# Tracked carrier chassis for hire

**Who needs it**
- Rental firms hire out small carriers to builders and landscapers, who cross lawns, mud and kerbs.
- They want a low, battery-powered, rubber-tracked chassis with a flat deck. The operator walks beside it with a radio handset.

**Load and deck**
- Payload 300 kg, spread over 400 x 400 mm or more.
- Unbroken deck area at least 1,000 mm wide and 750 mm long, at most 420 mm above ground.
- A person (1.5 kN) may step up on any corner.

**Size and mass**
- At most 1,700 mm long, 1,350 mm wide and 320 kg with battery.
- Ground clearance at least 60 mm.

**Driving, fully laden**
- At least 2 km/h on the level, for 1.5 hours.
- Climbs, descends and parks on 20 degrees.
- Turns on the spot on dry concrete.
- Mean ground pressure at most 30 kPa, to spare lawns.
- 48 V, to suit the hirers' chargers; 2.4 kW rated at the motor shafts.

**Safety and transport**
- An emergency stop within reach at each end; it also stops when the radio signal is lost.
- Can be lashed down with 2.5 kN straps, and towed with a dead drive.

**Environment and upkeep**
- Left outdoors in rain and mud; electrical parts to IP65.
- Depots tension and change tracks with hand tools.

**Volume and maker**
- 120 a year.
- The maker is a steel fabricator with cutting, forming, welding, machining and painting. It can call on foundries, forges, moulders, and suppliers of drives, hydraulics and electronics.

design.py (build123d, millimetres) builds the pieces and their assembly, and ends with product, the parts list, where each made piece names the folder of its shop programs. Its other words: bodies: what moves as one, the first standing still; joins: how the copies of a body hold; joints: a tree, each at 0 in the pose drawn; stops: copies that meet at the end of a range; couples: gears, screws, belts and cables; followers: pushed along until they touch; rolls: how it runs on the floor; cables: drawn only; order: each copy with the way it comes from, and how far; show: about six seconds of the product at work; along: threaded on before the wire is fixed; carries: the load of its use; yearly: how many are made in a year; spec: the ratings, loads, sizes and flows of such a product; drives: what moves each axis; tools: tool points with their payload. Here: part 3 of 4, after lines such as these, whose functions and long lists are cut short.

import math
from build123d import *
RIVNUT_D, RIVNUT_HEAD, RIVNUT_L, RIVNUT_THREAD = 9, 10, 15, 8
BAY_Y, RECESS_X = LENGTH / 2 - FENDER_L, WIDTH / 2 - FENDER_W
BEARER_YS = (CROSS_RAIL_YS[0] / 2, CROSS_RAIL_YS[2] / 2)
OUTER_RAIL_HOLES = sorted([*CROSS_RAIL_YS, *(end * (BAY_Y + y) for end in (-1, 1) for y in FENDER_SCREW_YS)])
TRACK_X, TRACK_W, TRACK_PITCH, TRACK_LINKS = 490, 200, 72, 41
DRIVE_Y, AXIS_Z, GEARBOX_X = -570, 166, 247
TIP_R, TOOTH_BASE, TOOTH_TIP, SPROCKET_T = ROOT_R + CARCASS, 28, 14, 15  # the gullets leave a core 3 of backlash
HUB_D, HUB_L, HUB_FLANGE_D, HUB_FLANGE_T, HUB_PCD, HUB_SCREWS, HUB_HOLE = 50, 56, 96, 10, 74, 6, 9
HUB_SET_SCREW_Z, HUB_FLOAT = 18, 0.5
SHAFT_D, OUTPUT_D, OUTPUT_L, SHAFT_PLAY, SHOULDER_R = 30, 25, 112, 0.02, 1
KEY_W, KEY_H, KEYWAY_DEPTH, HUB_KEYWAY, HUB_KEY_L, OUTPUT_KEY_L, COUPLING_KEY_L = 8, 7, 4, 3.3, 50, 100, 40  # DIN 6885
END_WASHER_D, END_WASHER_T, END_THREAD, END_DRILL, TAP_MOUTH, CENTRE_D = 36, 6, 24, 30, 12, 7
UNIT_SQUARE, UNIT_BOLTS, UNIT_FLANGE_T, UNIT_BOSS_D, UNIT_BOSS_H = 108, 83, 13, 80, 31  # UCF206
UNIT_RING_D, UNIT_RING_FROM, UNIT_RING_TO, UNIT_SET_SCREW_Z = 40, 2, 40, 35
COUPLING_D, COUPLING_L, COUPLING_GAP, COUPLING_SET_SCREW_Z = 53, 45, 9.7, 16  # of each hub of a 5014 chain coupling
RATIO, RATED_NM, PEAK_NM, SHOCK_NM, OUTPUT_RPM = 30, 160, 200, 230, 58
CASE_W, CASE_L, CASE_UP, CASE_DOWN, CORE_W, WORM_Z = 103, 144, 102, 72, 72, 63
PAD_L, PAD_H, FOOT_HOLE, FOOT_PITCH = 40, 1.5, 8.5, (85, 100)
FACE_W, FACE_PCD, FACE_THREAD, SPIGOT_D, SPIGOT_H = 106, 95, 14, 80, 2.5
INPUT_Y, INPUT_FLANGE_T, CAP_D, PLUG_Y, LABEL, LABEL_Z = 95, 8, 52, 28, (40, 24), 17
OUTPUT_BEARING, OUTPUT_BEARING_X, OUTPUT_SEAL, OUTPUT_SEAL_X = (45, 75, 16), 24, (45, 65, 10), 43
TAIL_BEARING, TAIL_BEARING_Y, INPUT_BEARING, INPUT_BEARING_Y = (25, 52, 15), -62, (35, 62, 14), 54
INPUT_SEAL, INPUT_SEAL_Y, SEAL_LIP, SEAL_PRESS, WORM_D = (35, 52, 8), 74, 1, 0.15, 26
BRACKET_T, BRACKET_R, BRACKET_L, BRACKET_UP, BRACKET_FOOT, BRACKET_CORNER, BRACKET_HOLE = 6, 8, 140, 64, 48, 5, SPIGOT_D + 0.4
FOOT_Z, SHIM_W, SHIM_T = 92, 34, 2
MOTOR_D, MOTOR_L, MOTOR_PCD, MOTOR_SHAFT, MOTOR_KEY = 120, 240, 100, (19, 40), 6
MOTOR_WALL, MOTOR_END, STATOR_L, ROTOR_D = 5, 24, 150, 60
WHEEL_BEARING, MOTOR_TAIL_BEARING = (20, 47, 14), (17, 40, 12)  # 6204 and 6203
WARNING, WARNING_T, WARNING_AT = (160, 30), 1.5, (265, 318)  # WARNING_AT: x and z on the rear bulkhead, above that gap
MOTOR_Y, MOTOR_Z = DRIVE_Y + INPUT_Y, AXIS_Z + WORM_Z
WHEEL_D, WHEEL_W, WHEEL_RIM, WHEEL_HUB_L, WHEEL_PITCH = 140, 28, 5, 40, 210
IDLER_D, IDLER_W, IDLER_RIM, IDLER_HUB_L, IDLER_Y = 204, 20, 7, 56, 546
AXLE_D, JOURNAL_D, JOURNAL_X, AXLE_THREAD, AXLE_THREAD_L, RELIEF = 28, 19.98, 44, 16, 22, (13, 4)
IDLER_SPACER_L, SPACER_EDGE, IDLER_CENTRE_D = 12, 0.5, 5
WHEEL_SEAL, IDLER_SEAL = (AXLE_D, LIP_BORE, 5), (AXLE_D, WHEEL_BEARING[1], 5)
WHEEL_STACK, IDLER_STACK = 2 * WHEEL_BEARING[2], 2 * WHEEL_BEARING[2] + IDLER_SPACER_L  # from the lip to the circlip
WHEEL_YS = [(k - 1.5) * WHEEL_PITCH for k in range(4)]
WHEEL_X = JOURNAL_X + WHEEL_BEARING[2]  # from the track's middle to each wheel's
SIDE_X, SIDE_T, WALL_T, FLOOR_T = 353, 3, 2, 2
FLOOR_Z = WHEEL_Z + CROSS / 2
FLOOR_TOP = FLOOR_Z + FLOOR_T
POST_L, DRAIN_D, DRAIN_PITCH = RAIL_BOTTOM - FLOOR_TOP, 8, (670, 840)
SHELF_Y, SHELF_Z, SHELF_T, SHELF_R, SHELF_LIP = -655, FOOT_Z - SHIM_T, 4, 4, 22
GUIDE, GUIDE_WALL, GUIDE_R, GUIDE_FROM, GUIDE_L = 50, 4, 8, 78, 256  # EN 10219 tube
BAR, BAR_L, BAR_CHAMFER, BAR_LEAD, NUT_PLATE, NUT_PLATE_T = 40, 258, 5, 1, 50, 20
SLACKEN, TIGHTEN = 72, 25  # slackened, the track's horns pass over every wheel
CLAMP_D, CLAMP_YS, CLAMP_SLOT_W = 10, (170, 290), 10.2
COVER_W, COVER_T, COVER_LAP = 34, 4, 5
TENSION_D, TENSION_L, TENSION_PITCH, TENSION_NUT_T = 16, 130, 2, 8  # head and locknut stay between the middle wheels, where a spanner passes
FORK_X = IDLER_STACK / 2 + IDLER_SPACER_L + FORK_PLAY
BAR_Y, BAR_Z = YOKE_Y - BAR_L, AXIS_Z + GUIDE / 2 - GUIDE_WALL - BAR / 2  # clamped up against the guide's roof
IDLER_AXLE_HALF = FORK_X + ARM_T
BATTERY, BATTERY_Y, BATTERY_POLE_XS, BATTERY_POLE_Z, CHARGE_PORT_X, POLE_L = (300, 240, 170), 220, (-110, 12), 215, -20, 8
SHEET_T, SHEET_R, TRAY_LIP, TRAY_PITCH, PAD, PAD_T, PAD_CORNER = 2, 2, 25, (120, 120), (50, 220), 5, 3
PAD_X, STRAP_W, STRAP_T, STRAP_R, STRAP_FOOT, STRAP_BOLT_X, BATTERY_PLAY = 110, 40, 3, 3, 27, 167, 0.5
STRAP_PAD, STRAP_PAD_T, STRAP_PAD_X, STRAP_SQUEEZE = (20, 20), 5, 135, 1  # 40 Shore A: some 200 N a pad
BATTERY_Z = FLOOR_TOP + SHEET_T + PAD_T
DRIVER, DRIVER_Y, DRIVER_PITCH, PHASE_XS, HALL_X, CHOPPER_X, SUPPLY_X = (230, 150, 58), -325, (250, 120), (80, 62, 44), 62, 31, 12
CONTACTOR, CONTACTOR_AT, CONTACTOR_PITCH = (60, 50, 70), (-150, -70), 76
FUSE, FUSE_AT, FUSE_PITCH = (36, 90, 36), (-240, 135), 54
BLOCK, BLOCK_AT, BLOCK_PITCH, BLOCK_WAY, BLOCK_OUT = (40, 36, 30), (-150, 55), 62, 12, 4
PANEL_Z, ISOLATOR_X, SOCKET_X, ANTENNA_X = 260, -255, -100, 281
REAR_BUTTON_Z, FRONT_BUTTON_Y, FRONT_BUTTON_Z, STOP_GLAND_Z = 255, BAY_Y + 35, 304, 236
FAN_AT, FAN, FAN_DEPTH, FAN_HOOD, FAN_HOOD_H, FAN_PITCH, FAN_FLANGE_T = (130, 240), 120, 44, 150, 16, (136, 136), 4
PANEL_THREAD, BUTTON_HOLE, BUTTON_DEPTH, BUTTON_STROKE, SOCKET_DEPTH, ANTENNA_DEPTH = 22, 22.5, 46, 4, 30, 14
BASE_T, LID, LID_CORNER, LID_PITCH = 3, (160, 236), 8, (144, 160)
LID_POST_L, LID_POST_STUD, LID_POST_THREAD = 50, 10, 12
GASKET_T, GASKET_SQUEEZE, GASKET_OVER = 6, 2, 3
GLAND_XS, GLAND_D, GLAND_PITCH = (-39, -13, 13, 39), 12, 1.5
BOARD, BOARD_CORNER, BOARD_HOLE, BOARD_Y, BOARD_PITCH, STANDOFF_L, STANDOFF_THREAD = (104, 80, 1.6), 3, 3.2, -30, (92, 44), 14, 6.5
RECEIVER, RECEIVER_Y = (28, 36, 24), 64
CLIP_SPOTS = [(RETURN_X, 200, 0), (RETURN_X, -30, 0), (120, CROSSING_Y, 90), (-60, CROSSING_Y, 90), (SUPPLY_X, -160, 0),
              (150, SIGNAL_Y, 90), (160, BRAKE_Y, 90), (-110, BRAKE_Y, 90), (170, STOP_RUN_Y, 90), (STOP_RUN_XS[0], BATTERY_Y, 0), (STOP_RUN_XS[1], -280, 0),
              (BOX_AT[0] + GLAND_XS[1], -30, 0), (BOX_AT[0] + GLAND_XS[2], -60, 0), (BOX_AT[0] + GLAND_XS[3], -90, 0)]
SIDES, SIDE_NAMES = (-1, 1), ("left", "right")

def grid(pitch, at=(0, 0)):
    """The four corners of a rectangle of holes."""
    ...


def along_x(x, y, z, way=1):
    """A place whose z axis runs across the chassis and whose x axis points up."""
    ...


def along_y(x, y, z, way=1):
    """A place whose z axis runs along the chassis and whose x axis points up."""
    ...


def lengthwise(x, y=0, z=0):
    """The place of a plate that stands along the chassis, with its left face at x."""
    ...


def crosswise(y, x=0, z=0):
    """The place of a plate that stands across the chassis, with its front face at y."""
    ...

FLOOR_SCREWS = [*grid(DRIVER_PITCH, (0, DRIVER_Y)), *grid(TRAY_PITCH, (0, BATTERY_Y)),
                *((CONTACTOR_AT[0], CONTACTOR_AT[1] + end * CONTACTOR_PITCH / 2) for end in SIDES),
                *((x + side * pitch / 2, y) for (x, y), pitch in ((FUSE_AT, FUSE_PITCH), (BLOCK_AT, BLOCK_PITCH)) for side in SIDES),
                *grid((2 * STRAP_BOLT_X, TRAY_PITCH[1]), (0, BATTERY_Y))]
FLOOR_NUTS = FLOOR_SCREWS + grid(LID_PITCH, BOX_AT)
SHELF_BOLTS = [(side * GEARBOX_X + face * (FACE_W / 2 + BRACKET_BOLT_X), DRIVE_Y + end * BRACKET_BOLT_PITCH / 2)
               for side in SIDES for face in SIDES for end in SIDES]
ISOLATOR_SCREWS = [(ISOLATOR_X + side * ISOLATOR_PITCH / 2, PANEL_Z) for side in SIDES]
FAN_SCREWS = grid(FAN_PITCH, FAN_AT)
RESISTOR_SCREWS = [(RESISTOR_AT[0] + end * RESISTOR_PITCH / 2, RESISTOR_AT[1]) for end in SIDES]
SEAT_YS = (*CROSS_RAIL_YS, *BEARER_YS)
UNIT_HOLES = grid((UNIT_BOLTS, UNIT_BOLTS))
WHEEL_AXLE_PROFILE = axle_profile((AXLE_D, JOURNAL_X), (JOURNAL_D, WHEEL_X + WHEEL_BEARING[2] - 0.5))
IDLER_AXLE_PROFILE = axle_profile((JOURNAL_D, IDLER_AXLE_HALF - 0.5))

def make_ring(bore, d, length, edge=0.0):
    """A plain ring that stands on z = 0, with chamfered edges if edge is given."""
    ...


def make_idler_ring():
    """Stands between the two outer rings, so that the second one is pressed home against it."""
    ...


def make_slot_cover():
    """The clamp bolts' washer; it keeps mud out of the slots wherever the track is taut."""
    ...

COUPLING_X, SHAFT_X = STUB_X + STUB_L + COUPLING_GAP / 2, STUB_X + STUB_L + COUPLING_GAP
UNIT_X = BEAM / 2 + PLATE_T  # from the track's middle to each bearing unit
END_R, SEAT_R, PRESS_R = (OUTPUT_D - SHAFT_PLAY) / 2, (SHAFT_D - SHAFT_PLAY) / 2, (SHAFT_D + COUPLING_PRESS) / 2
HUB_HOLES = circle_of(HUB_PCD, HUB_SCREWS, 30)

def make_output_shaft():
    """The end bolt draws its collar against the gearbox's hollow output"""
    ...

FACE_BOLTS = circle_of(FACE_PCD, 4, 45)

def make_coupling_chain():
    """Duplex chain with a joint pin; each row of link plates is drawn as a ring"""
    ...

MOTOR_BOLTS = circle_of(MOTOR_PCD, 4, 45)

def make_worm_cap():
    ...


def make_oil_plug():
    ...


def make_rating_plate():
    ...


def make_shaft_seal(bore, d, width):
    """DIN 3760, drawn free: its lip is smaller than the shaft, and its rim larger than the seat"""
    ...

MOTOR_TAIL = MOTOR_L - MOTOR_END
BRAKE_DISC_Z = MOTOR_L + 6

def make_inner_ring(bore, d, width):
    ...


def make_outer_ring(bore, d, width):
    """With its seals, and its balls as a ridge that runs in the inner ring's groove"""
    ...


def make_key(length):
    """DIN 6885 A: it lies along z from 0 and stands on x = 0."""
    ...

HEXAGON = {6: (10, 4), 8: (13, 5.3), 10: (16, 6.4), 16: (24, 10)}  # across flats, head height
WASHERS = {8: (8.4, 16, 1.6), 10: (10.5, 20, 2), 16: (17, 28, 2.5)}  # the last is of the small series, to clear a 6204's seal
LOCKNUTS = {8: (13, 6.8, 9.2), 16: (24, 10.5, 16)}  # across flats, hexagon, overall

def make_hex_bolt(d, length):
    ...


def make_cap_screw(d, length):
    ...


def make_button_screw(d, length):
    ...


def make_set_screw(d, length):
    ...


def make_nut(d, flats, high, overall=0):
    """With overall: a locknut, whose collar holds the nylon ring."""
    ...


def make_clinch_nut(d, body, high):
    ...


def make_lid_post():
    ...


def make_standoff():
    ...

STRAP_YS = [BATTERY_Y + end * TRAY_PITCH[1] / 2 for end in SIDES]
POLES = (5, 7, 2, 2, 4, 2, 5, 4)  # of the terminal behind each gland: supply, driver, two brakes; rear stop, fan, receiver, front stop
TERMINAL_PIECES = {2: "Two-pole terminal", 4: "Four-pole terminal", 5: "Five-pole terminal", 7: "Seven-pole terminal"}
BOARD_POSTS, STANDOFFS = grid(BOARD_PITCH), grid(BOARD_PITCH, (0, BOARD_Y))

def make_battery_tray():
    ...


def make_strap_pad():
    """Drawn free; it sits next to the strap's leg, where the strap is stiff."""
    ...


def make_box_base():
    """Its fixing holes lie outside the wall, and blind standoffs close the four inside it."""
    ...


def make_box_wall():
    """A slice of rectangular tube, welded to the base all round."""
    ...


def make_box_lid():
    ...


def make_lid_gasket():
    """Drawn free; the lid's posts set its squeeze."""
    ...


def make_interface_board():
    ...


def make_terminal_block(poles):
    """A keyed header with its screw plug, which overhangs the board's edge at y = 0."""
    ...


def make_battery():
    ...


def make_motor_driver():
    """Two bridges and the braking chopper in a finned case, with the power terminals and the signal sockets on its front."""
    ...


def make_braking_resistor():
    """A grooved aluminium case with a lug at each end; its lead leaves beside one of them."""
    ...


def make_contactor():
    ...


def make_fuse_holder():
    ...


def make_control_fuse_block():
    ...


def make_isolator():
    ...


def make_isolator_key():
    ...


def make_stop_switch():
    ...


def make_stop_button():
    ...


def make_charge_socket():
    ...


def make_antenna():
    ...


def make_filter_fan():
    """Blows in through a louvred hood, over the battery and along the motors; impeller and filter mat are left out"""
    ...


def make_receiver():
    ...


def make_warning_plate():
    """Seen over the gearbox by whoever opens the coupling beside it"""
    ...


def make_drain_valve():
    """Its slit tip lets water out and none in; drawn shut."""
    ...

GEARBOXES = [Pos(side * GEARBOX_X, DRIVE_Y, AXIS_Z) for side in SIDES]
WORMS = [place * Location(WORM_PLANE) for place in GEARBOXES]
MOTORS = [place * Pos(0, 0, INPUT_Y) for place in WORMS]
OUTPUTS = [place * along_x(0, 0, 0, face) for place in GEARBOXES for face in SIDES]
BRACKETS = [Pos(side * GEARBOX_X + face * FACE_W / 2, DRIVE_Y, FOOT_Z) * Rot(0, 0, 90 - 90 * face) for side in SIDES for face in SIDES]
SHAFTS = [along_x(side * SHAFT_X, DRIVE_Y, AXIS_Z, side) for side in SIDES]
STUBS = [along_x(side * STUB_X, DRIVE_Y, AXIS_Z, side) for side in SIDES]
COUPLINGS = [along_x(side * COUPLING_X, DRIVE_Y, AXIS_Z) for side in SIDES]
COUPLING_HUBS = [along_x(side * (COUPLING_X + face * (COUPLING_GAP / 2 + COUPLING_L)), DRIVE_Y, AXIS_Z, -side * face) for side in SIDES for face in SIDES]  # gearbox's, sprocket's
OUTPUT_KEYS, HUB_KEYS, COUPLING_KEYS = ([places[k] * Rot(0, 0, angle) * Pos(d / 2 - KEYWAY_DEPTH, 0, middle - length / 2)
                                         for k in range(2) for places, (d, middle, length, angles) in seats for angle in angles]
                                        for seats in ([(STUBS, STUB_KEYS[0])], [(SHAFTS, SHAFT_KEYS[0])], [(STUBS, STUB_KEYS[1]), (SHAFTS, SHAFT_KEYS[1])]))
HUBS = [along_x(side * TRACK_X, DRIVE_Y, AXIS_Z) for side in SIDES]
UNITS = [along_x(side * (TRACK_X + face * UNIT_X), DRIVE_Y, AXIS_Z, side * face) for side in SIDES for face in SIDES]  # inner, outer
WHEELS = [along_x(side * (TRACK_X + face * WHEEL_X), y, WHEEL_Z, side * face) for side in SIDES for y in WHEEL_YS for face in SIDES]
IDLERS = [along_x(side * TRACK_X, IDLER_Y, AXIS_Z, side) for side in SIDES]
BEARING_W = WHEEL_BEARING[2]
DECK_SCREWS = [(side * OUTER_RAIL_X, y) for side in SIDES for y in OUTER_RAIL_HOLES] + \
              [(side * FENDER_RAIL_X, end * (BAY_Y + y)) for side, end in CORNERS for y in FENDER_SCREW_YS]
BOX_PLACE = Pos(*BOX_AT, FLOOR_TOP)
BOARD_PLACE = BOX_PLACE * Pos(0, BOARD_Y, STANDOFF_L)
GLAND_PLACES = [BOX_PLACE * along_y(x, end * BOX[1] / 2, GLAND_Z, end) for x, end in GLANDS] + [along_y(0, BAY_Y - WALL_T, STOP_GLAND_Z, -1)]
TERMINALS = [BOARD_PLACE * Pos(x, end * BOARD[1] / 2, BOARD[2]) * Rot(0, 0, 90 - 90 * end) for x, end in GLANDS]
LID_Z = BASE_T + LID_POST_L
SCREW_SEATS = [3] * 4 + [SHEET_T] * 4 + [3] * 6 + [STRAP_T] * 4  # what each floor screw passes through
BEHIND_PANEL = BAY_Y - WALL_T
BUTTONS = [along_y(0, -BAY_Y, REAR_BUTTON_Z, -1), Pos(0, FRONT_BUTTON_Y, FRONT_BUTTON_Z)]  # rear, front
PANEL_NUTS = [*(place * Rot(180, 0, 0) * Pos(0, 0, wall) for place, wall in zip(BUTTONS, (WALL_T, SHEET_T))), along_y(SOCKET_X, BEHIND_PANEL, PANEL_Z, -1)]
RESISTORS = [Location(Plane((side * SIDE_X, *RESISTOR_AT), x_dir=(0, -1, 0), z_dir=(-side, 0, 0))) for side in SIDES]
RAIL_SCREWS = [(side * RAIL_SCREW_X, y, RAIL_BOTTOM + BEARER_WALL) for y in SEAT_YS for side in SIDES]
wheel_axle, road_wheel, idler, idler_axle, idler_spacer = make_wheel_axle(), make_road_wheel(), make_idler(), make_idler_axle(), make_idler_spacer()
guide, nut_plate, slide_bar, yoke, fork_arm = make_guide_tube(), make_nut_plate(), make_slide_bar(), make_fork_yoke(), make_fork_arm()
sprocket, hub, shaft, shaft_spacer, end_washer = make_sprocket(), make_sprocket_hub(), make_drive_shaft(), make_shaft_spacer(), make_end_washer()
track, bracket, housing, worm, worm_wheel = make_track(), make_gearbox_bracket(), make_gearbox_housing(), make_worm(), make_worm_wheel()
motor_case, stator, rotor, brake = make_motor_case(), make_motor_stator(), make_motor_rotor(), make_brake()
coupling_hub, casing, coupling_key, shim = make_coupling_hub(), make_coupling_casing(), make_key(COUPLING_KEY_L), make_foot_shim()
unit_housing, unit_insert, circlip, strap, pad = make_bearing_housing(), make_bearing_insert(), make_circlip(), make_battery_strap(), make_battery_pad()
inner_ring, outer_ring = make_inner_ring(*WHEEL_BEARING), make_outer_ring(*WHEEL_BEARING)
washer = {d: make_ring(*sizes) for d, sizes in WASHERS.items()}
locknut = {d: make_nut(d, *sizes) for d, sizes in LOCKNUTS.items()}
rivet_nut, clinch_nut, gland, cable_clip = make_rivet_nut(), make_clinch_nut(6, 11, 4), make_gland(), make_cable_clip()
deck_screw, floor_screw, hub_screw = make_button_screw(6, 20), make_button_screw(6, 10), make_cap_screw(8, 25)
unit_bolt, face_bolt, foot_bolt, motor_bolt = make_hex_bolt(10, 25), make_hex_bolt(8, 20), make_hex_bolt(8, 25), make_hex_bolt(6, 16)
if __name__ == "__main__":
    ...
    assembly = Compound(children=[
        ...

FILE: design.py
        *[lengthwise(side * TRACK_X + x, IDLER_Y, AXIS_Z) * fork_arm for side in SIDES for x in (-IDLER_AXLE_HALF, FORK_X)],  # Fork arm
        *[place * idler for place in IDLERS],  # Idler
        *[place * idler_axle for place in IDLERS],  # Idler axle
        *[place * Pos(0, 0, k * (BEARING_W + IDLER_SPACER_L) - IDLER_STACK / 2 - IDLER_SPACER_L) * idler_spacer for place in IDLERS for k in range(3)],  # Idler spacer
        *[place * Pos(0, 0, -IDLER_SPACER_L / 2) * make_idler_ring() for place in IDLERS],  # Idler ring
        *[Pos(side * TRACK_X, 0, AXIS_Z + GUIDE / 2) * make_slot_cover() for side in SIDES],  # Slot cover
        *[Pos(side * TRACK_X, y, AXIS_Z + GUIDE / 2 + COVER_T) * unit_bolt for side in SIDES for y in CLAMP_YS],  # Clamp bolt
        *[along_y(side * TRACK_X, BAR_Y - TENSION_L, AXIS_Z, -1) * make_hex_bolt(TENSION_D, TENSION_L) for side in SIDES],  # Tension screw
        *[along_y(side * TRACK_X, GUIDE_FROM - NUT_PLATE_T, AXIS_Z, -1) * make_nut(TENSION_D, HEXAGON[TENSION_D][0], TENSION_NUT_T) for side in SIDES],  # Tension locknut
        *[Pos(side * TRACK_X, 0, 0) * track for side in SIDES],  # Track
        *[place * Pos(0, 0, -SPROCKET_T / 2) * sprocket for place in HUBS],  # Sprocket
        *[place * hub for place in HUBS],  # Sprocket hub
        *[place * Pos(x, y, SPROCKET_T / 2) * hub_screw for place in HUBS for x, y in HUB_HOLES],  # Hub screw
        *[place * Pos(SHAFT_D / 2 - KEYWAY_DEPTH + KEY_H + 6, 0, HUB_SET_SCREW_Z) * Rot(0, 90, 0) * make_set_screw(6, 6) for place in HUBS],  # Hub set screw
        *[place * shaft for place in SHAFTS],  # Drive shaft
        *[place * make_key(HUB_KEY_L) for place in HUB_KEYS],  # Hub key
        *[place * make_output_shaft() for place in STUBS],  # Output shaft
        *[place * make_key(OUTPUT_KEY_L) for place in OUTPUT_KEYS],  # Output key
        *[place * coupling_key for place in COUPLING_KEYS],  # Coupling key
        *[place * coupling_hub for place in COUPLING_HUBS],  # Coupling hub
        *[place * Pos(SHAFT_D / 2 - KEYWAY_DEPTH + KEY_H + 8, 0, COUPLING_SET_SCREW_Z) * Rot(0, 90, 0) * make_set_screw(6, 8) for place in COUPLING_HUBS],  # Coupling set screw
        *[place * make_coupling_chain() for place in COUPLINGS],  # Coupling chain
        *[place * Rot(0, 0, turn) * casing for place in COUPLINGS for turn in (90, 270)],  # Coupling casing
        *[place * Pos(0, 0, HUB_L / 2 - UNIT_X) * shaft_spacer for place in UNITS],  # Shaft spacer
        *[along_x(side * (GEARBOX_X - OUTPUT_L / 2), DRIVE_Y, AXIS_Z, -side) * end_washer for side in SIDES],  # End washer
        *[along_x(side * (GEARBOX_X - OUTPUT_L / 2 - END_WASHER_T), DRIVE_Y, AXIS_Z, -side) * unit_bolt for side in SIDES],  # End bolt
        *[place * unit_housing for place in UNITS],  # Bearing housing
        *[place * unit_insert for place in UNITS],  # Bearing insert
        *[place * Pos(SEAT_R + 6, 0, UNIT_SET_SCREW_Z) * Rot(0, 90, 0) * make_set_screw(6, 6) for place in UNITS],  # Set screw
        *[place * Pos(x, y, UNIT_FLANGE_T) * washer[10] for place in UNITS for x, y in UNIT_HOLES],  # Bearing washer
        *[place * Pos(x, y, UNIT_FLANGE_T + WASHERS[10][2]) * unit_bolt for place in UNITS for x, y in UNIT_HOLES],  # Bearing bolt
        *[place * housing for place in GEARBOXES],  # Gearbox housing
        *[place * worm for place in WORMS],  # Worm
        *[place * along_x(0, 0, 0) * worm_wheel for place in GEARBOXES],  # Worm wheel
        *[place * Pos(0, 0, -CASE_L / 2) * make_worm_cap() for place in WORMS],  # Worm cap
        *[place * Pos(0, PLUG_Y, CASE_UP - PAD_H) * make_oil_plug() for place in GEARBOXES],  # Oil plug
        *[place * crosswise(PAD_H - CASE_L / 2, 0, LABEL_Z) * make_rating_plate() for place in GEARBOXES],  # Rating plate
        *[place * Pos(0, 0, OUTPUT_BEARING_X) * make_inner_ring(*OUTPUT_BEARING) for place in OUTPUTS],  # Output bearing inner ring
        *[place * Pos(0, 0, OUTPUT_BEARING_X) * make_outer_ring(*OUTPUT_BEARING) for place in OUTPUTS],  # Output bearing outer ring
        *[place * Pos(0, 0, OUTPUT_SEAL_X) * make_shaft_seal(*OUTPUT_SEAL) for place in OUTPUTS],  # Output seal
        *[place * Pos(0, 0, TAIL_BEARING_Y) * make_inner_ring(*TAIL_BEARING) for place in WORMS],  # Worm bearing inner ring
        *[place * Pos(0, 0, TAIL_BEARING_Y) * make_outer_ring(*TAIL_BEARING) for place in WORMS],  # Worm bearing outer ring
        *[place * Pos(0, 0, INPUT_BEARING_Y) * make_inner_ring(*INPUT_BEARING) for place in WORMS],  # Input bearing inner ring
        *[place * Pos(0, 0, INPUT_BEARING_Y) * make_outer_ring(*INPUT_BEARING) for place in WORMS],  # Input bearing outer ring
        *[place * Pos(0, 0, INPUT_SEAL_Y) * make_shaft_seal(*INPUT_SEAL) for place in WORMS],  # Input seal
        *[place * bracket for place in BRACKETS],  # Gearbox bracket
        *[place * Pos(0, 0, -SHIM_T) * shim for place in BRACKETS],  # Foot shim
        *[place * Pos(x, y, FACE_W / 2 + BRACKET_T) * washer[8] for place in OUTPUTS for x, y in FACE_BOLTS],  # Face washer
        *[place * Pos(x, y, FACE_W / 2 + BRACKET_T + WASHERS[8][2]) * face_bolt for place in OUTPUTS for x, y in FACE_BOLTS],  # Face bolt
        *[Pos(x, y, FOOT_Z + BRACKET_T) * washer[8] for x, y in SHELF_BOLTS],  # Foot washer
        *[Pos(x, y, FOOT_Z + BRACKET_T + WASHERS[8][2]) * foot_bolt for x, y in SHELF_BOLTS],  # Foot bolt
        *[Pos(x, y, SHELF_Z - SHELF_T) * Rot(180, 0, 0) * locknut[8] for x, y in SHELF_BOLTS],  # Foot nut
        *[place * motor_case for place in MOTORS],  # Motor case
        *[place * Pos(0, 0, MOTOR_L / 2) * stator for place in MOTORS],  # Motor stator
        *[place * rotor for place in MOTORS],  # Motor rotor
        *[place * Pos(0, 0, MOTOR_END - BEARING_W) * inner_ring for place in MOTORS],  # Motor front inner ring
        *[place * Pos(0, 0, MOTOR_END - BEARING_W) * outer_ring for place in MOTORS],  # Motor front outer ring
        *[place * Pos(0, 0, MOTOR_TAIL) * make_inner_ring(*MOTOR_TAIL_BEARING) for place in MOTORS],  # Motor tail inner ring
        *[place * Pos(0, 0, MOTOR_TAIL) * make_outer_ring(*MOTOR_TAIL_BEARING) for place in MOTORS],  # Motor tail outer ring
        *[place * Pos(0, 0, MOTOR_TAIL - 4) * make_ring(50, MOTOR_D - 2 * MOTOR_WALL, BOARD[2]) for place in MOTORS],  # Hall sensor board
        *[place * Pos(0, 0, MOTOR_L) * brake for place in MOTORS],  # Brake
        *[place * Pos(0, 0, BRAKE_DISC_Z) * make_ring(MOTOR_TAIL_BEARING[0], 72, 6) for place in MOTORS],  # Brake disc
        *[place * Pos(x, y, -INPUT_FLANGE_T) * Rot(180, 0, 0) * motor_bolt for place in MOTORS for x, y in MOTOR_BOLTS],  # Motor bolt
        *[Pos(x, y, FLOOR_Z) * Rot(180, 0, 0) * clinch_nut for x, y in FLOOR_NUTS],  # Floor nut
        *[Pos(x, y, FLOOR_TOP + seat) * floor_screw for (x, y), seat in zip(FLOOR_SCREWS, SCREW_SEATS)],  # Floor screw
        *[Pos(x, y, FLOOR_TOP) * make_drain_valve() for x, y in grid(DRAIN_PITCH)],  # Drain valve
        *[crosswise(-BAY_Y, side * WARNING_AT[0], WARNING_AT[1]) * make_warning_plate() for side in SIDES],  # Warning plate
        Pos(0, BATTERY_Y, FLOOR_TOP) * make_battery_tray(),  # Battery tray
        *[Pos(side * PAD_X, BATTERY_Y, BATTERY_Z - PAD_T) * pad for side in SIDES],  # Battery pad
        *[Pos(side * STRAP_PAD_X, y, BATTERY_Z + BATTERY[2] - STRAP_SQUEEZE) * make_strap_pad() for y in STRAP_YS for side in SIDES],  # Strap pad
        Pos(0, BATTERY_Y, BATTERY_Z) * make_battery(),  # Battery
        *[Pos(0, y, FLOOR_TOP) * strap for y in STRAP_YS],  # Battery strap
        Pos(0, DRIVER_Y, FLOOR_TOP) * make_motor_driver(),  # Motor driver
        *[place * make_braking_resistor() for place in RESISTORS],  # Braking resistor
        *[along_x(side * (SIDE_X + SIDE_T), y, z, side) * clinch_nut for side in SIDES for y, z in RESISTOR_SCREWS],  # Resistor nut
        *[along_x(side * (SIDE_X - 3), y, z, -side) * make_button_screw(6, 12) for side in SIDES for y, z in RESISTOR_SCREWS],  # Resistor screw
        Pos(*CONTACTOR_AT, FLOOR_TOP) * make_contactor(),  # Contactor
        Pos(*FUSE_AT, FLOOR_TOP) * make_fuse_holder(),  # Fuse holder
        Pos(*BLOCK_AT, FLOOR_TOP) * make_control_fuse_block(),  # Control fuse block
        along_y(ISOLATOR_X, BAY_Y, PANEL_Z) * make_isolator(),  # Isolator
        along_y(ISOLATOR_X, BAY_Y, PANEL_Z) * make_isolator_key(),  # Isolator key
        *[along_y(x, BEHIND_PANEL, z, -1) * clinch_nut for x, z in ISOLATOR_SCREWS],  # Isolator nut
        *[along_y(x, BAY_Y + 3, z) * floor_screw for x, z in ISOLATOR_SCREWS],  # Isolator screw
        *[place * make_stop_switch() for place in BUTTONS],  # Stop switch
        *[place * make_stop_button() for place in BUTTONS],  # Stop button
        along_y(SOCKET_X, BAY_Y, PANEL_Z) * make_charge_socket(),  # Charge socket
        *[place * make_nut(PANEL_THREAD, 27, 4) for place in PANEL_NUTS],  # Panel nut
        along_y(ANTENNA_X, BAY_Y, PANEL_Z) * make_antenna(),  # Antenna

        *[place * make_nut(GLAND_D, 18, 6) for place in (along_y(ANTENNA_X, BEHIND_PANEL, PANEL_Z, -1), along_y(0, BAY_Y, STOP_GLAND_Z))],  # Thin nut
        along_y(FAN_AT[0], BAY_Y, FAN_AT[1]) * make_filter_fan(),  # Filter fan
        *[along_y(x, BEHIND_PANEL, z, -1) * make_clinch_nut(4, 7.9, 2) for x, z in FAN_SCREWS],  # Fan nut
        *[along_y(x, BAY_Y + FAN_FLANGE_T, z) * make_button_screw(4, 10) for x, z in FAN_SCREWS],  # Fan screw
        BOX_PLACE * make_box_base(),  # Box base
        BOX_PLACE * Pos(0, 0, BASE_T) * make_box_wall(),  # Box wall
        BOX_PLACE * Pos(0, 0, LID_Z - GASKET_T) * make_lid_gasket(),  # Lid gasket
        BOX_PLACE * Pos(0, 0, LID_Z) * make_box_lid(),  # Box lid
        *[BOX_PLACE * Pos(x, y, BASE_T) * make_lid_post() for x, y in grid(LID_PITCH)],  # Lid post
        *[BOX_PLACE * Pos(x, y, LID_Z + SHEET_T) * floor_screw for x, y in grid(LID_PITCH)],  # Lid screw
        *[place * gland for place in GLAND_PLACES],  # Gland
        *[BOX_PLACE * Pos(x, y) * make_standoff() for x, y in STANDOFFS],  # Standoff
        BOARD_PLACE * make_interface_board(),  # Interface board
        *[BOARD_PLACE * Pos(x, y, BOARD[2]) * make_cap_screw(3, 6) for x, y in BOARD_POSTS],  # Board screw
        *[place * make_terminal_block(2) for place, poles in zip(TERMINALS, POLES) if poles == 2],  # Two-pole terminal
        *[place * make_terminal_block(4) for place, poles in zip(TERMINALS, POLES) if poles == 4],  # Four-pole terminal
        *[place * make_terminal_block(5) for place, poles in zip(TERMINALS, POLES) if poles == 5],  # Five-pole terminal
        TERMINALS[POLES.index(7)] * make_terminal_block(7),  # Seven-pole terminal
        BOX_PLACE * Pos(GLAND_XS[2], RECEIVER_Y, BASE_T) * make_receiver(),  # Receiver
        *[Pos(x, y, FLOOR_TOP) * Rot(0, 0, turn) * cable_clip for x, y, turn in CLIP_SPOTS],  # Cable clip
    ])


# ======== The product
def copies(piece, count, first=1):
    return [f"{piece}-{first + k}" for k in range(count)]


def share(k, *kinds):
    """The k-th share (a side, a wheel) of each kind of piece, given as a name or as (name, copies in a share)."""
    kinds = [kind if isinstance(kind, tuple) else (kind, 1) for kind in kinds]
    return [name for piece, count in kinds for name in copies(piece, count, k * count + 1)]


def made(piece, material, finish, **more):
    return {piece: {"folder": piece.lower().replace(" ", "_"), "material": material, "finish": finish, **more}}


def bought(name, finish, grams, **more):
    return {"bought": name, "finish": finish, "grams": grams, **more}


def dark(name):
    """A standard fastener in black oxide."""
    return {"bought": name, "finish": "blackened steel"}


def thread(d, pitch, start, end, male=False):
    return {"male": male, "d": d, "pitch": pitch, "from": list(start), "to": list(end)}


def put(names, way, travel):
    return {"put": [names] if isinstance(names, str) else list(names), "from": list(way), "travel": travel}


def put_by(names, *path):
    return {"put": [names] if isinstance(names, str) else list(names), "path": [list(move) for move in path]}


def group(name, first, *steps):
    return {"group": name, "steps": [{"put": [first] if isinstance(first, str) else first}, *steps]}


def cable(d, finish, *corners):
    """A cable on the frame, along straight runs whose corners are rounded to 3.5 diameters."""
    points = [Vector(corner) for corner in corners]
    ways = [(b - a).normalized() for a, b in zip(points, points[1:])]
    through = [(points[0], ways[0])]
    for corner, before, after in zip(points[1:], ways, ways[1:]):
        back = 3.5 * d * math.tan(math.radians(before.get_angle(after)) / 2)
        through += [(corner - before * back, before), (corner + after * back, after)]
    through.append((points[-1], ways[-1]))
    return {"d": d, "finish": finish, "through": [["frame", list(point), list(way)] for point, way in through]}


S235, S355, C45, DC01 = "mild steel S235", "structural steel S355", "steel C45", "steel DC01"
BLACK, GREY, ZINC = "black paint", "light grey paint", "zinc steel"
GEARBOX, COUPLING = f"NMRV 063 worm gearbox {RATIO}:1, 160 N m (200 N m at 500 rpm), 80B14 input", "5014 roller chain coupling 560 N m, bores 30 H7 with two keyways, split casing"
MOTOR = "brushless motor 48 V 1200 W 1500 rpm (1800 unloaded) with Hall sensors, thermistor and spring-applied 4 N m brake 48 V 20 W, IP65"
UNIT, ISOLATOR, STOP = "UCF206 flanged bearing unit", "sealed battery isolator switch 48 V 100 A, IP67", "emergency stop button, 22 mm, latching, two positive-opening contacts 72 V 3 A, potted lead, IP67"
UP, DOWN, FORE, AFT = (0, 0, 1), (0, 0, -1), (0, 1, 0), (0, -1, 0)
WHEEL_NAMES = [f"{side} road wheel {k} {face}" for side in SIDE_NAMES for k in range(1, len(WHEEL_YS) + 1) for face in ("inner", "outer")]
ROAD_WHEELS = len(WHEEL_NAMES)
INNER, OUTER = "Wheel bearing inner ring", "Wheel bearing outer ring"
GEARBOX_PARTS = ("Gearbox housing", "Worm", "Worm wheel", "Worm cap", "Oil plug", "Rating plate", ("Output bearing inner ring", 2), ("Output bearing outer ring", 2),
                 ("Output seal", 2), "Worm bearing inner ring", "Worm bearing outer ring", "Input bearing inner ring", "Input bearing outer ring", "Input seal")
MOTOR_PARTS = ("Motor case", "Motor stator", "Motor rotor", "Motor front inner ring", "Motor front outer ring", "Motor tail inner ring", "Motor tail outer ring",
               "Hall sensor board", "Brake", "Brake disc")
TERMINAL_COPIES = [name for poles, piece in TERMINAL_PIECES.items() for name in copies(piece, POLES.count(poles))]
PANEL_CLINCH_NUTS = copies("Isolator nut", 2) + copies("Fan nut", 4)

pieces = {
    **{name: entry for piece in ("Deck plate", "Fender", "Fender end", "Side plate", "Front eye", "Rear eye", "Rear bulkhead", "Front bulkhead",
                                 "Floor plate", "Shelf", "Cross member", "Track beam", "Beam cap", "Bearing plate", "Guide tube", "Nut plate", "Slide bar", "Fork yoke",
                                 "Fork arm", "Gearbox bracket", "Rail seat", "Stop plate", "Beam stay", "Slot cover") for name, entry in made(piece, S235, BLACK).items()},
    **{name: entry for piece in ("Outer rail", "Cross rail", "Fender rail", "Deck bearer", "Deck post", "Wheel axle") for name, entry in made(piece, S355, BLACK).items()},
    **made("Road wheel", "ductile iron", BLACK), **made("Idler", "ductile iron", BLACK),
    **made("Idler axle", C45, ZINC, threads=[thread(AXLE_THREAD, 2, (0, 0, end * IDLER_AXLE_PROFILE[-1][1]), (0, 0, end * IDLER_AXLE_PROFILE[-3][1]), male=True) for end in SIDES]),
    **{name: entry for piece in ("Idler spacer", "Idler ring", "Shaft spacer") for name, entry in made(piece, "free-cutting steel 11SMnPb30", ZINC).items()},
    **made("Output shaft", C45, "blackened steel"), **made("Foot shim", "galvanised steel DX51D", ZINC),
    **made("Sprocket", "wear steel 450 HB", BLACK), **made("Sprocket hub", C45, BLACK), **made("Drive shaft", C45, "blackened steel"), **made("End washer", S235, BLACK),
    **made("Battery tray", DC01, BLACK), **made("Battery strap", DC01, ZINC), **made("Battery pad", "rubber EPDM", "black rubber"), **made("Strap pad", "rubber EPDM", "black rubber"),
    **made("Box base", S235, GREY), **made("Box wall", S235, GREY), **made("Box lid", DC01, GREY), **made("Lid gasket", "foam", "black rubber"),  # closed-cell EPDM
    **made("Interface board", "FR4", "green plastic"), **made("Rear beam cap", S235, BLACK),
    "Track": bought(f"rubber track {TRACK_W} x {TRACK_PITCH} x {TRACK_LINKS}, steel cords and cores", "black rubber", 25000, material="rubber"),
    "Gearbox housing": bought(GEARBOX, "#1d3f7c paint", 2900, material="aluminium A380", threads=[
        thread(8, 1.25, (side * FACE_W / 2, y, z), (side * (FACE_W / 2 - FACE_THREAD), y, z)) for side in SIDES for y, z in FACE_BOLTS]),
    "Worm": bought(GEARBOX, "steel", 720), "Worm wheel": bought(GEARBOX, "bronze", 1700),
    "Worm cap": bought(GEARBOX, "black plastic", 20), "Oil plug": bought(GEARBOX, ZINC, 20), "Rating plate": bought(GEARBOX, "aluminium", 2),
    "Output bearing inner ring": bought(GEARBOX, "steel", 70), "Output bearing outer ring": bought(GEARBOX, "steel", 170),
    "Worm bearing inner ring": bought(GEARBOX, "steel", 40), "Worm bearing outer ring": bought(GEARBOX, "steel", 90),
    "Input bearing inner ring": bought(GEARBOX, "steel", 45), "Input bearing outer ring": bought(GEARBOX, "steel", 105),
    "Output seal": bought(GEARBOX, "black rubber", 22, material="rubber NBR"), "Input seal": bought(GEARBOX, "black rubber", 14, material="rubber NBR"),
    "Motor case": bought(MOTOR, "#23262e paint", 1850, material="aluminium A380", threads=[thread(6, 1, (x, y, 0), (x, y, 12)) for x, y in MOTOR_BOLTS]),
    "Motor stator": bought(MOTOR, "copper", 3900), "Motor rotor": bought(MOTOR, "steel", 2050),
    "Motor front inner ring": bought(MOTOR, "steel", 35), "Motor front outer ring": bought(MOTOR, "steel", 70),
    "Motor tail inner ring": bought(MOTOR, "steel", 20), "Motor tail outer ring": bought(MOTOR, "steel", 45),
    "Hall sensor board": bought(MOTOR, "green plastic", 20), "Brake": bought(MOTOR, "blackened steel", 950), "Brake disc": bought(MOTOR, "brown plastic", 60),
    "Coupling hub": bought(COUPLING, "blackened steel", 610, threads=[thread(6, 1, (COUPLING_D / 2, 0, COUPLING_SET_SCREW_Z), (SHAFT_D / 2 + HUB_KEYWAY, 0, COUPLING_SET_SCREW_Z))]),
    "Coupling chain": bought(COUPLING, "steel", 440), "Coupling casing": bought(COUPLING, BLACK, 180, material="aluminium A380"),
    "Coupling key": bought(f"DIN 6885 A parallel key 8 x 7 x {COUPLING_KEY_L}", "steel", 17), "Coupling set screw": {"bought": "ISO4026 M6x8"},
    "Bearing housing": bought(UNIT, BLACK, 940, material="cast iron"),
    "Bearing insert": bought(UNIT, "steel", 160, threads=[thread(6, 1, (UNIT_RING_D / 2, 0, UNIT_SET_SCREW_Z), (SHAFT_D / 2, 0, UNIT_SET_SCREW_Z))]),
    INNER: bought("sealed ball bearing 6204-2RS", "steel", 36), OUTER: bought("sealed ball bearing 6204-2RS", "steel", 70),
    **{name: bought("DIN 3760 AS shaft seal {} x {} x {}".format(*sizes), "black rubber", grams, material="rubber NBR")
       for name, sizes, grams in (("Wheel seal", WHEEL_SEAL, 6), ("Idler seal", IDLER_SEAL, 9))},
    "Hub cap": bought("press-in hub cap for a 47 bore", ZINC, 35, material=DC01),
    "Circlip": bought("DIN 472 circlip 47 x 1.75", "blackened steel", 7, material="spring steel", flexible=True),
    "Hub key": bought(f"DIN 6885 A parallel key 8 x 7 x {HUB_KEY_L}", "steel", 21), "Output key": bought(f"DIN 6885 A parallel key 8 x 7 x {OUTPUT_KEY_L}", "steel", 43),
    "Rivet nut": bought("rivet nut M6, knurled, reduced head", ZINC, 4, threads=[thread(6, 1, (0, 0, RIVNUT_THREAD - RIVNUT_L), (0, 0, -RIVNUT_L))]),
    "Deck screw": dark("ISO7380 M6x20"), "Axle washer": bought(f"ISO 7092 washer M{AXLE_THREAD}", ZINC, 7.6),
    "Axle nut": bought(f"DIN 985 nylon-insert locknut M{AXLE_THREAD}", ZINC, 30, threads=[thread(AXLE_THREAD, 2, (0, 0, 0), (0, 0, LOCKNUTS[AXLE_THREAD][1]))]),
    "Clamp bolt": {"bought": "ISO4017 M10x25"}, "Rail screw": {"bought": "ISO4762 M8x12"}, "Tension screw": {"bought": f"ISO4017 M{TENSION_D}x{TENSION_L}"}, "Tension locknut": {"bought": f"ISO4035 M{TENSION_D}"},
    "Hub screw": dark("ISO4762 M8x25"), "End bolt": dark("ISO4017 M10x25"),
    "Set screw": {"bought": "ISO4026 M6x6"}, "Hub set screw": {"bought": "ISO4026 M6x6"},
    "Bearing washer": dark("ISO7089 M10"), "Bearing bolt": dark("ISO4017 M10x25"), "Motor bolt": {"bought": "ISO4017 M6x16"},
    "Face washer": dark("ISO7089 M8"), "Face bolt": dark("ISO4017 M8x20"),
    "Foot washer": dark("ISO7089 M8"), "Foot bolt": dark("ISO4017 M8x25"), "Foot nut": {"bought": "ISO7040 M8"},
    "Floor nut": {"bought": "CLINCH M6"}, "Floor screw": {"bought": "ISO7380 M6x10"}, "Isolator nut": {"bought": "CLINCH M6"}, "Isolator screw": {"bought": "ISO7380 M6x10"},
    "Lid post": bought(f"hexagon spacer M6 x {LID_POST_L}, male and female", ZINC, 33, material=S235, threads=[
        thread(6, 1, (0, 0, 0), (0, 0, -LID_POST_STUD), male=True), thread(6, 1, (0, 0, LID_POST_L), (0, 0, LID_POST_L - LID_POST_THREAD))]),
    "Standoff": bought(f"self-clinching blind standoff M3 x {STANDOFF_L}", ZINC, 1.2, threads=[thread(3, 0.5, (0, 0, STANDOFF_L), (0, 0, STANDOFF_L - STANDOFF_THREAD))]),
    "Lid screw": {"bought": "ISO7380 M6x10"}, "Board screw": {"bought": "ISO4762 M3x6"}, "Gland": {"bought": "GLAND M12"}, "Thin nut": {"bought": "ISO4035 M12x1.5"},
    "Fan nut": {"bought": "CLINCH M4"}, "Fan screw": {"bought": "ISO7380 M4x10"},
    "Filter fan": bought("filter fan 120 mm, 48 V 12 W, 120 m3/h, with louvred hood, IP65 motor", "black plastic", 450),
    "Panel nut": bought("panel nut M22 x 1", "brass", 8, threads=[thread(PANEL_THREAD, 1, (0, 0, 0), (0, 0, 4))]),
    "Battery": bought("LiFePO4 battery pack 48 V 30 Ah 1440 Wh IP65, with BMS protection 100 A, thermistor and fused charge port", "#2a5fa8 plastic", 14000),
    "Motor driver": bought("two-channel brushless motor driver 48 V (72 V at most), 2 x 50 A, with current limit by speed, 20 A braking chopper, enable input, ready and speed outputs, "
                           "thermistor and thermostat inputs, potted, IP65", "aluminium", 1700),
    "Braking resistor": bought("aluminium-clad braking resistor 8 ohm 300 W with 120 C thermostat, potted lead, IP65", "aluminium", 650),
    "Resistor nut": {"bought": "CLINCH M6"}, "Resistor screw": {"bought": "ISO7380 M6x12"},
    "Contactor": bought("sealed DC contactor 100 A, coil 48 V 5 W, booted terminals, IP67", "black plastic", 400),
    "Fuse holder": bought("sealed fuse holder with 63 A 80 V fuse, IP67", "dark grey plastic", 120),
    "Control fuse block": bought("sealed fuse and terminal box, five ways, two with 3 A 125 V fuses, IP67", "dark grey plastic", 60),
    "Isolator": bought(ISOLATOR, "black plastic", 200), "Isolator key": bought(ISOLATOR, "#c0281e plastic", 20),
    "Stop switch": bought(STOP, "yellow plastic", 40, threads=[thread(PANEL_THREAD, 1, (0, 0, 0), (0, 0, -14), male=True)]),
    "Stop button": bought(STOP, "#c0281e plastic", 15),
    "Charge socket": bought("charge socket, two-pole, female, 60 V 10 A, IP67", "chrome", 35, threads=[thread(PANEL_THREAD, 1, (0, 0, 0), (0, 0, -14), male=True)]),
    "Antenna": bought("puck antenna 2.4 GHz", "black plastic", 45, threads=[thread(GLAND_D, GLAND_PITCH, (0, 0, 0), (0, 0, -ANTENNA_DEPTH), male=True)]),
    "Receiver": bought("radio control receiver 2.4 GHz, three channels, 5 V 0.2 W, with fail-safe", "black plastic", 15),
    **{piece: bought(f"pluggable terminal block 3.81, {poles} poles, 8 A", "green plastic", poles + 1) for poles, piece in TERMINAL_PIECES.items()},
    "Drain valve": bought(f"duckbill drain valve for an {DRAIN_D} hole", "black rubber", 1, material="rubber EPDM"),
    "Cable clip": bought("self-adhesive stand-off cable clip", "white plastic", 2, material="PA6"),
    "Warning plate": bought("self-adhesive engraved plate {} x {} for outdoors: NO BRAKE WITH A CHAIN OFF. FIRST FIX A TOW BAR TO A BRAKED VEHICLE. "
                            "KEEP IT ON UNTIL BOTH CHAINS ARE BACK".format(*WARNING), "yellow plastic", 9),
}

bodies = {"frame": ["Floor plate-1"], "isolator key": ["Isolator key-1"]}
joints = [
    {"name": "isolator", "type": "hinge", "on": "frame", "moves": "isolator key", "at": [ISOLATOR_X, BAY_Y, PANEL_Z], "axis": FORE, "range": [-90, 0],
     "holds_by": ["Isolator-1", "Isolator key-1"]},  # off to on: its detents and stops are inside the switch
]
stops, joins, couples, followers, drives = [], [], [], [], []

for n, (name, place, way) in enumerate(zip(("rear stop button", "front stop button"), BUTTONS, (AFT, UP)), 1):
    bodies[name] = [f"Stop button-{n}"]
    joints.append({"name": name, "type": "slide", "on": "frame", "moves": name, "at": list(place.position), "axis": way, "range": [-BUTTON_STROKE, 0],
                   "holds_by": [f"Stop switch-{n}", f"Stop button-{n}"]})
    stops.append({"joint": name, "at": -BUTTON_STROKE, "between": [f"Stop button-{n}", f"Stop switch-{n}"]})

for k, (side, name) in enumerate(zip(SIDES, SIDE_NAMES)):
    n, x, idler_share = k + 1, side * TRACK_X, ROAD_WHEELS + k
    bodies[f"{name} sprocket"] = share(k, "Sprocket", "Sprocket hub", ("Hub screw", HUB_SCREWS), "Hub set screw", "Drive shaft", ("Hub key", 2), "Output key", ("Shaft spacer", 2), "End washer",
                                       "End bolt", ("Bearing insert", 2), ("Set screw", 2), "Worm wheel", ("Output bearing inner ring", 2), "Output shaft",
                                       ("Coupling key", 4), ("Coupling hub", 2), ("Coupling set screw", 2), "Coupling chain", ("Coupling casing", 2))
    bodies[f"{name} rotor"] = share(k, "Motor rotor", "Motor front inner ring", "Motor tail inner ring", "Brake disc", "Worm", "Worm bearing inner ring", "Input bearing inner ring")
    bodies[f"{name} fork"] = share(k, "Slide bar", "Fork yoke", ("Fork arm", 2), "Idler axle", ("Idler spacer", 3), "Slot cover", ("Clamp bolt", 2)) + \
        share(idler_share, (INNER, 2)) + share(ROAD_WHEELS // 2 + k, ("Axle washer", 2), ("Axle nut", 2))
    bodies[f"{name} idler"] = share(k, "Idler", "Idler ring", "Idler seal") + share(idler_share, (OUTER, 2), "Circlip", "Wheel seal")
    bodies[f"{name} tension screw"] = [f"Tension screw-{n}"]
    joints += [
        {"name": f"{name} sprocket", "type": "hinge", "on": "frame", "moves": f"{name} sprocket", "at": [x, DRIVE_Y, AXIS_Z], "axis": [-1, 0, 0]},
        {"name": f"{name} motor", "type": "hinge", "on": "frame", "moves": f"{name} rotor", "at": [side * GEARBOX_X, MOTOR_Y, MOTOR_Z], "axis": FORE},
        {"name": f"{name} tension screw", "type": "screw", "on": "frame", "moves": f"{name} tension screw", "at": [x, GUIDE_FROM, AXIS_Z], "axis": FORE, "pitch": TENSION_PITCH,
         "range": [-360 * SLACKEN / TENSION_PITCH, 360 * TIGHTEN / TENSION_PITCH], "holds_by": [f"Tension locknut-{n}", f"Nut plate-{n}"]},
        {"name": f"{name} tension slide", "type": "slide", "on": "frame", "moves": f"{name} fork", "at": [x, CLAMP_YS[1], AXIS_Z], "axis": FORE, "range": [-SLACKEN, TIGHTEN]},
        {"name": f"{name} idler", "type": "hinge", "on": f"{name} fork", "moves": f"{name} idler", "at": [x, IDLER_Y, AXIS_Z], "axis": [-1, 0, 0]},
    ]
    # The slide moves only while its two clamp bolts are slack. The screw's range is the slide's; with its locknut slack it can be turned on back and right out
    stops += [{"joint": f"{name} tension slide", "at": end, "between": [f"Clamp bolt-{2 * n}", f"Guide tube-{n}"]} for end in (-SLACKEN, TIGHTEN)]
    followers.append({"joint": f"{name} tension slide", "between": [f"Slide bar-{n}", f"Tension screw-{n}"], "toward": -1})  # the track's pull keeps the bar on the screw
    couples += [{"follows": f"{name} motor", "drive": f"{name} sprocket", "ratio": RATIO, "between": [f"Worm-{n}", f"Worm wheel-{n}"], "unit": True},
                {"follows": f"{name} idler", "drive": f"{name} sprocket", "between": [f"Idler-{n}", f"Sprocket-{n}"], "belt": f"Track-{n}"}]
    drives.append({"joint": f"{name} sprocket", "by": [f"Motor stator-{n}", f"Motor rotor-{n}"], "rated": RATED_NM, "peak": PEAK_NM, "speed": 6 * OUTPUT_RPM, "brake": True})
    # MIG fillet welds
    joins += [[f"Track beam-{n}", other, "weld"] for other in share(k, ("Wheel axle", 4), "Beam cap", "Rear beam cap", ("Bearing plate", 2), "Guide tube") + copies("Cross member", 3)]
    joins += [[f"Guide tube-{n}", f"Nut plate-{n}", "weld"]] + [[f"Fork yoke-{n}", other, "weld"] for other in share(k, "Slide bar", ("Fork arm", 2))]
    joins += [[f"Side plate-{n}", other, "weld"] for other in [*copies("Cross member", 3), "Floor plate-1", "Rear bulkhead-1", "Front bulkhead-1", "Shelf-1",
                                                                 *share(k, ("Rail seat", len(SEAT_YS)), "Beam stay", "Front eye", "Rear eye")]]
    joins.append([f"Beam stay-{n}", f"Bearing plate-{2 * n - 1}", "weld"])
    joins += [[f"Outer rail-{n}", other, "weld"] for other in copies("Cross rail", 3) + share(k, ("Fender end", 2))]
    for m, rail in ((2 * k + 1, "Cross rail-1"), (2 * k + 2, "Cross rail-3")):
        joins += [[f"Fender rail-{m}", other, "weld"] for other in (rail, f"Fender end-{m}")]
    joins += [[f"Outer rail-{n}", nut, "crimp"] for nut in share(k, ("Rivet nut", len(OUTER_RAIL_HOLES)))]  # setting bulges it behind the wall
    joins += [[f"Idler-{n}", ring, "press"] for ring in share(idler_share, (OUTER, 2), "Wheel seal") + share(k, "Idler seal")]
    joins += [[shaft, hub, "press"] for shaft, hub in zip(share(k, "Output shaft", "Drive shaft"), share(k, ("Coupling hub", 2)))]

for k, (name, place) in enumerate(zip(WHEEL_NAMES, WHEELS)):
    n = k // (ROAD_WHEELS // 2)
    bodies[name] = share(k, "Road wheel", (OUTER, 2), "Circlip", "Wheel seal", "Hub cap")
    joints.append({"name": name, "type": "hinge", "on": "frame", "moves": name, "at": list(place.position), "axis": [-1, 0, 0]})
    couples.append({"follows": name, "drive": f"{SIDE_NAMES[n]} sprocket", "between": [f"Road wheel-{k + 1}", f"Sprocket-{n + 1}"], "belt": f"Track-{n + 1}"})
    joins += [[f"Road wheel-{k + 1}", ring, "press"] for ring in share(k, (OUTER, 2), "Wheel seal", "Hub cap")]

joins += [[f"Fender rail-{k + 1}", nut, "crimp"] for k in range(4) for nut in share(len(OUTER_RAIL_HOLES) + k, ("Rivet nut", 2))]
joins += [["Rear bulkhead-1", other, "weld"] for other in ("Floor plate-1", "Shelf-1")] + [["Front bulkhead-1", other, "weld"] for other in ("Floor plate-1", "Stop plate-1")]
joins += [[post, "Floor plate-1", "weld"] for post in copies("Deck post", 2)] + [["Box base-1", "Box wall-1", "weld"]]
joins += [[plate, nut, "press"] for plate, nuts in (("Floor plate-1", copies("Floor nut", len(FLOOR_NUTS))), ("Front bulkhead-1", PANEL_CLINCH_NUTS),
                                                    *((f"Side plate-{k + 1}", share(k, ("Resistor nut", 2))) for k in range(2)),
                                                    ("Box base-1", copies("Standoff", 4))) for nut in nuts]  # self-clinching: the sheet flows into a groove
joins += [[valve, "Floor plate-1", "snap"] for valve in copies("Drain valve", 4)]
joins += [["Interface board-1", block, "solder"] for block in TERMINAL_COPIES]
joins += [[base, stuck, "glue"] for base, kinds in (("Battery tray-1", copies("Battery pad", 2)), ("Battery strap-1", share(0, ("Strap pad", 2))),
                                                    ("Battery strap-2", share(1, ("Strap pad", 2))), ("Box lid-1", ["Lid gasket-1"]), ("Box base-1", ["Receiver-1"]),
                                                    ("Floor plate-1", copies("Cable clip", len(CLIP_SPOTS))), ("Rear bulkhead-1", copies("Warning plate", 2))) for stuck in kinds]  # self-adhesive
# Every screw without a locknut, and every set screw, is set with medium thread locker, which no join lists


# ---- Order of assembly
def track_frame_steps(k):
    n, out, inward = k + 1, (SIDES[k], 0, 0), (-SIDES[k], 0, 0)
    return [group(f"{SIDE_NAMES[k]} track frame", f"Track beam-{n}", put(share(k, ("Wheel axle", 4)), out, 140),
                  put(f"Rear beam cap-{n}", AFT, 20), put(f"Beam cap-{n}", FORE, 20), put(f"Bearing plate-{2 * n - 1}", inward, 20), put(f"Bearing plate-{2 * n}", out, 20),
                  put(f"Guide tube-{n}", UP, 30), put(f"Nut plate-{n}", UP, 60)),
            put(f"@{SIDE_NAMES[k]} track frame", out, 100)]


def side_steps(k):
    name, out = f"{SIDE_NAMES[k]} side", (SIDES[k], 0, 0)
    return [group(name, f"Side plate-{k + 1}", put(share(k, "Front eye", "Rear eye"), out, 20), put(share(k, ("Resistor nut", 2)), out, 10)), put(f"@{name}", UP, 60)]


def wheel_steps(k):
    name, way = WHEEL_NAMES[k], SIDES[k // (ROAD_WHEELS // 2)] * SIDES[k % 2]
    out, back, clear = (way, 0, 0), (-way, 0, 0), WHEEL_AXLE_PROFILE[-1][1] - WHEEL_X + WHEEL_HUB_L / 2 + 0.2
    return [group(name, f"Road wheel-{k + 1}", *(put(share(2 * k + m, INNER, OUTER), out, 60) for m in range(2)), put(share(k, "Circlip"), out, 30), put(share(k, "Wheel seal"), back, 20)),
            put_by(f"@{name}", (way * clear, 0, 0), (0, 0, -160)), put(share(k, "Axle washer"), out, 30), put(share(k, "Axle nut"), out, 30), put(share(k, "Hub cap"), out, 22)]


def tensioner_steps(k):
    """The idler is built up on its axle, which pilots every spacer; then it goes into its fork."""
    n, name, out, inward = k + 1, SIDE_NAMES[k], (SIDES[k], 0, 0), (-SIDES[k], 0, 0)
    rings, ends = 2 * (ROAD_WHEELS + k), ROAD_WHEELS + 2 * k
    idler_set = group(f"{name} idler", f"Idler-{n}", put(share(rings, INNER, OUTER), out, 60), put(f"Idler ring-{n}", out, 60), put(f"Idler axle-{n}", out, 130),
                      put(f"Idler spacer-{3 * k + 2}", out, 80), put(share(rings + 1, INNER, OUTER), out, 60), put(share(ROAD_WHEELS + k, "Circlip"), out, 50),
                      put(f"Idler seal-{n}", out, 50), put(share(ROAD_WHEELS + k, "Wheel seal"), inward, 50),
                      put(f"Idler spacer-{3 * k + 1}", inward, 50), put(f"Idler spacer-{3 * k + 3}", out, 50))
    nuts = [put(share(ends + m, kind), (SIDES[m], 0, 0), 30) for m in range(2) for kind in ("Axle washer", "Axle nut")]
    return [group(f"{name} fork", f"Fork yoke-{n}", put(f"Slide bar-{n}", AFT, 20), put(share(k, ("Fork arm", 2)), FORE, 160), idler_set, put(f"@{name} idler", FORE, 160), *nuts),
            put(f"@{name} fork", FORE, BAR_L), put(f"Slot cover-{n}", UP, 30), put(share(k, ("Clamp bolt", 2)), UP, 40),
            put(f"Tension locknut-{n}", UP, 60), put(f"Tension screw-{n}", AFT, TENSION_L)]


def key_steps(piece, k):
    return [put(key, way, 20) for key, way in zip(share(k, (piece, 2)), (UP, DOWN))]


def drive_steps(k):
    """Sprocket and geared motor are each built up on the bench; the gearbox is shimmed into line with the sprocket before the coupling is closed."""
    n, name, out, inward = k + 1, SIDE_NAMES[k], (SIDES[k], 0, 0), (-SIDES[k], 0, 0)
    bolts = [put_by(bolt, (0, -17, 0), (math.copysign(40, y), 0, 0)) for bolt, (_, y) in zip(share(k, ("Motor bolt", 4)), MOTOR_BOLTS)]
    brackets = [put(share(2 * k + m, kind), (SIDES[m], 0, 0), 30) for m in range(2) for kind in ("Gearbox bracket", ("Face washer", 4), ("Face bolt", 4))]
    ways = list(enumerate((inward, out)))
    inner_unit, outer_unit = ([put(share(2 * k + m, *kinds), out, 180) for kinds in (("Bearing housing", "Bearing insert"), ("Shaft spacer",))[::turn]] for m, turn in enumerate((1, -1)))
    unit_bolts = [put_by(copy, 30 * Vector(way), (0, 0, math.copysign(50, up))) for m, way in ways for kind in ("Bearing washer", "Bearing bolt")
                  for copy, (up, _) in zip(share(2 * k + m, (kind, 4)), UNIT_HOLES)]
    halves = [[*key_steps("Coupling key", 2 * k + m), put(share(2 * k + m, "Coupling hub"), onto, 55), put(share(2 * k + m, "Coupling set screw"), UP, 50)] for m, onto in enumerate((out, inward))]
    return [group(f"{name} sprocket", f"Sprocket hub-{n}", put(f"Sprocket-{n}", (1, 0, 0), 40), put(share(k, ("Hub screw", HUB_SCREWS)), (1, 0, 0), 40)),
            group(f"{name} sprocket unit", f"Drive shaft-{n}", *halves[1], *inner_unit, *key_steps("Hub key", k), put(f"@{name} sprocket", out, 130), put(f"Hub set screw-{n}", UP, 15), *outer_unit),
            put(f"@{name} sprocket unit", AFT, 220), *unit_bolts, put(share(k, ("Set screw", 2)), UP, 15),
            group(f"{name} output shaft", f"Output shaft-{n}", put(f"Output key-{n}", UP, 20), *halves[0]),
            group(f"{name} geared motor", share(k, *GEARBOX_PARTS), put(share(k, *MOTOR_PARTS), FORE, 60), *bolts, *brackets,
                  put(f"@{name} output shaft", out, 130), put(f"End washer-{n}", inward, 20), put(f"End bolt-{n}", inward, 40)),
            put(share(k, ("Foot shim", 2)), UP, 20), put(f"@{name} geared motor", AFT, 320),
            put(share(k, ("Foot washer", 4)), UP, 20), put(share(k, ("Foot bolt", 4)), UP, 40), put(share(k, ("Foot nut", 4)), DOWN, 30),
            {"put": [f"Coupling chain-{n}"], "in_place": "wound"},
            {**put(f"Coupling casing-{2 * n - 1}", UP, 80), "turn": {"at": [SIDES[k] * COUPLING_X, DRIVE_Y, AXIS_Z], "axis": [1, 0, 0], "angle": 180}},
            put(f"Coupling casing-{2 * n}", UP, 80),
            {"put": [f"Track-{n}"], "in_place": "wound"}]  # it comes endless, and goes on sideways with the idler slackened and the deck frame off


order = [
    {"put": copies("Cross member", 3)}, *track_frame_steps(0), *track_frame_steps(1), *side_steps(0), *side_steps(1),
    group("floor", "Floor plate-1", put(copies("Floor nut", len(FLOOR_NUTS)), DOWN, 10)), put("@floor", UP, 250),
    put("Rear bulkhead-1", AFT, 240), put("Shelf-1", AFT, 240), put(copies("Beam stay", 2), DOWN, 120),
    group("control panel", "Front bulkhead-1", put("Stop plate-1", FORE, 20), put(PANEL_CLINCH_NUTS, AFT, 10)), put("@control panel", FORE, 80),
    put(copies("Deck post", 2), UP, 40), put(copies("Rail seat", 2 * len(SEAT_YS)), UP, 50), put(copies("Drain valve", 4), UP, 20),
    *(step for k in range(ROAD_WHEELS) for step in wheel_steps(k)), *tensioner_steps(0), *tensioner_steps(1),
    put("Motor driver-1", UP, 260), put(copies("Floor screw", 4), UP, 80), *drive_steps(0), *drive_steps(1),
    put(copies("Warning plate", 2), AFT, 40),
    *(put(share(k, kind), (-side, 0, 0), 40) for k, side in enumerate(SIDES) for kind in ("Braking resistor", ("Resistor screw", 2))),
    put(["Contactor-1", "Fuse holder-1", "Control fuse block-1", "Battery tray-1"], UP, 260), put(copies("Floor screw", 10, 5), UP, 80),
    group("control box", "Box base-1", put("Box wall-1", UP, 20), put(copies("Standoff", 4), DOWN, 20), put(copies("Gland", 4), AFT, 20), put(copies("Gland", 4, 5), FORE, 20),
          group("board", "Interface board-1", put(TERMINAL_COPIES, UP, 20)), put("@board", UP, 60), put(copies("Board screw", 4), UP, 60), put("Receiver-1", UP, 60)),
    put_by("@control box", (0, 0, 40), (-40, 0, 0), (0, 0, 220)), put(copies("Lid post", 4), UP, 80), put(copies("Cable clip", len(CLIP_SPOTS)), UP, 260),
    put(["Isolator-1", "Isolator key-1"], FORE, 70), put(copies("Isolator screw", 2), FORE, 20), put("Filter fan-1", FORE, 70), put(copies("Fan screw", 4), FORE, 20),
    put(["Charge socket-1", "Antenna-1"], FORE, 50), put(["Panel nut-3", "Thin nut-1", f"Gland-{len(GLAND_PLACES)}"], AFT, 50), put("Thin nut-2", FORE, 20),
    *(step for k, way in enumerate((AFT, UP)) for step in (put(share(k, "Stop switch", "Stop button"), way, 70), put(share(k, "Panel nut"), -Vector(way), 50))),
    group("lid", "Box lid-1", put("Lid gasket-1", DOWN, 20)), put_by("@lid", (0, 0, 20), (-40, 0, 0), (0, 0, 180)), put(copies("Lid screw", 4), UP, 30),
    put(copies("Battery pad", 2), UP, 250), put("Battery-1", UP, 250),
    *(step for k in range(2) for step in (group(f"strap {k + 1}", f"Battery strap-{k + 1}", put(share(k, ("Strap pad", 2)), DOWN, 200)), put(f"@strap {k + 1}", UP, 250))),
    put(copies("Floor screw", 4, 15), UP, 250),
    group("deck frame", copies("Cross rail", 3), put(copies("Outer rail", 2), UP, 40), put(copies("Fender rail", 4), UP, 40),
          put(copies("Fender end", 4), UP, 40), put(copies("Rivet nut", len(DECK_SCREWS)), UP, 20)),
    put("@deck frame", UP, 120), put(copies("Deck bearer", len(BEARER_YS)), UP, 40), put(copies("Rail screw", len(RAIL_SCREWS)), UP, 50),
    put(["Deck plate-1", *copies("Fender", 4)], UP, 60), put(copies("Deck screw", len(DECK_SCREWS)), UP, 30),
]
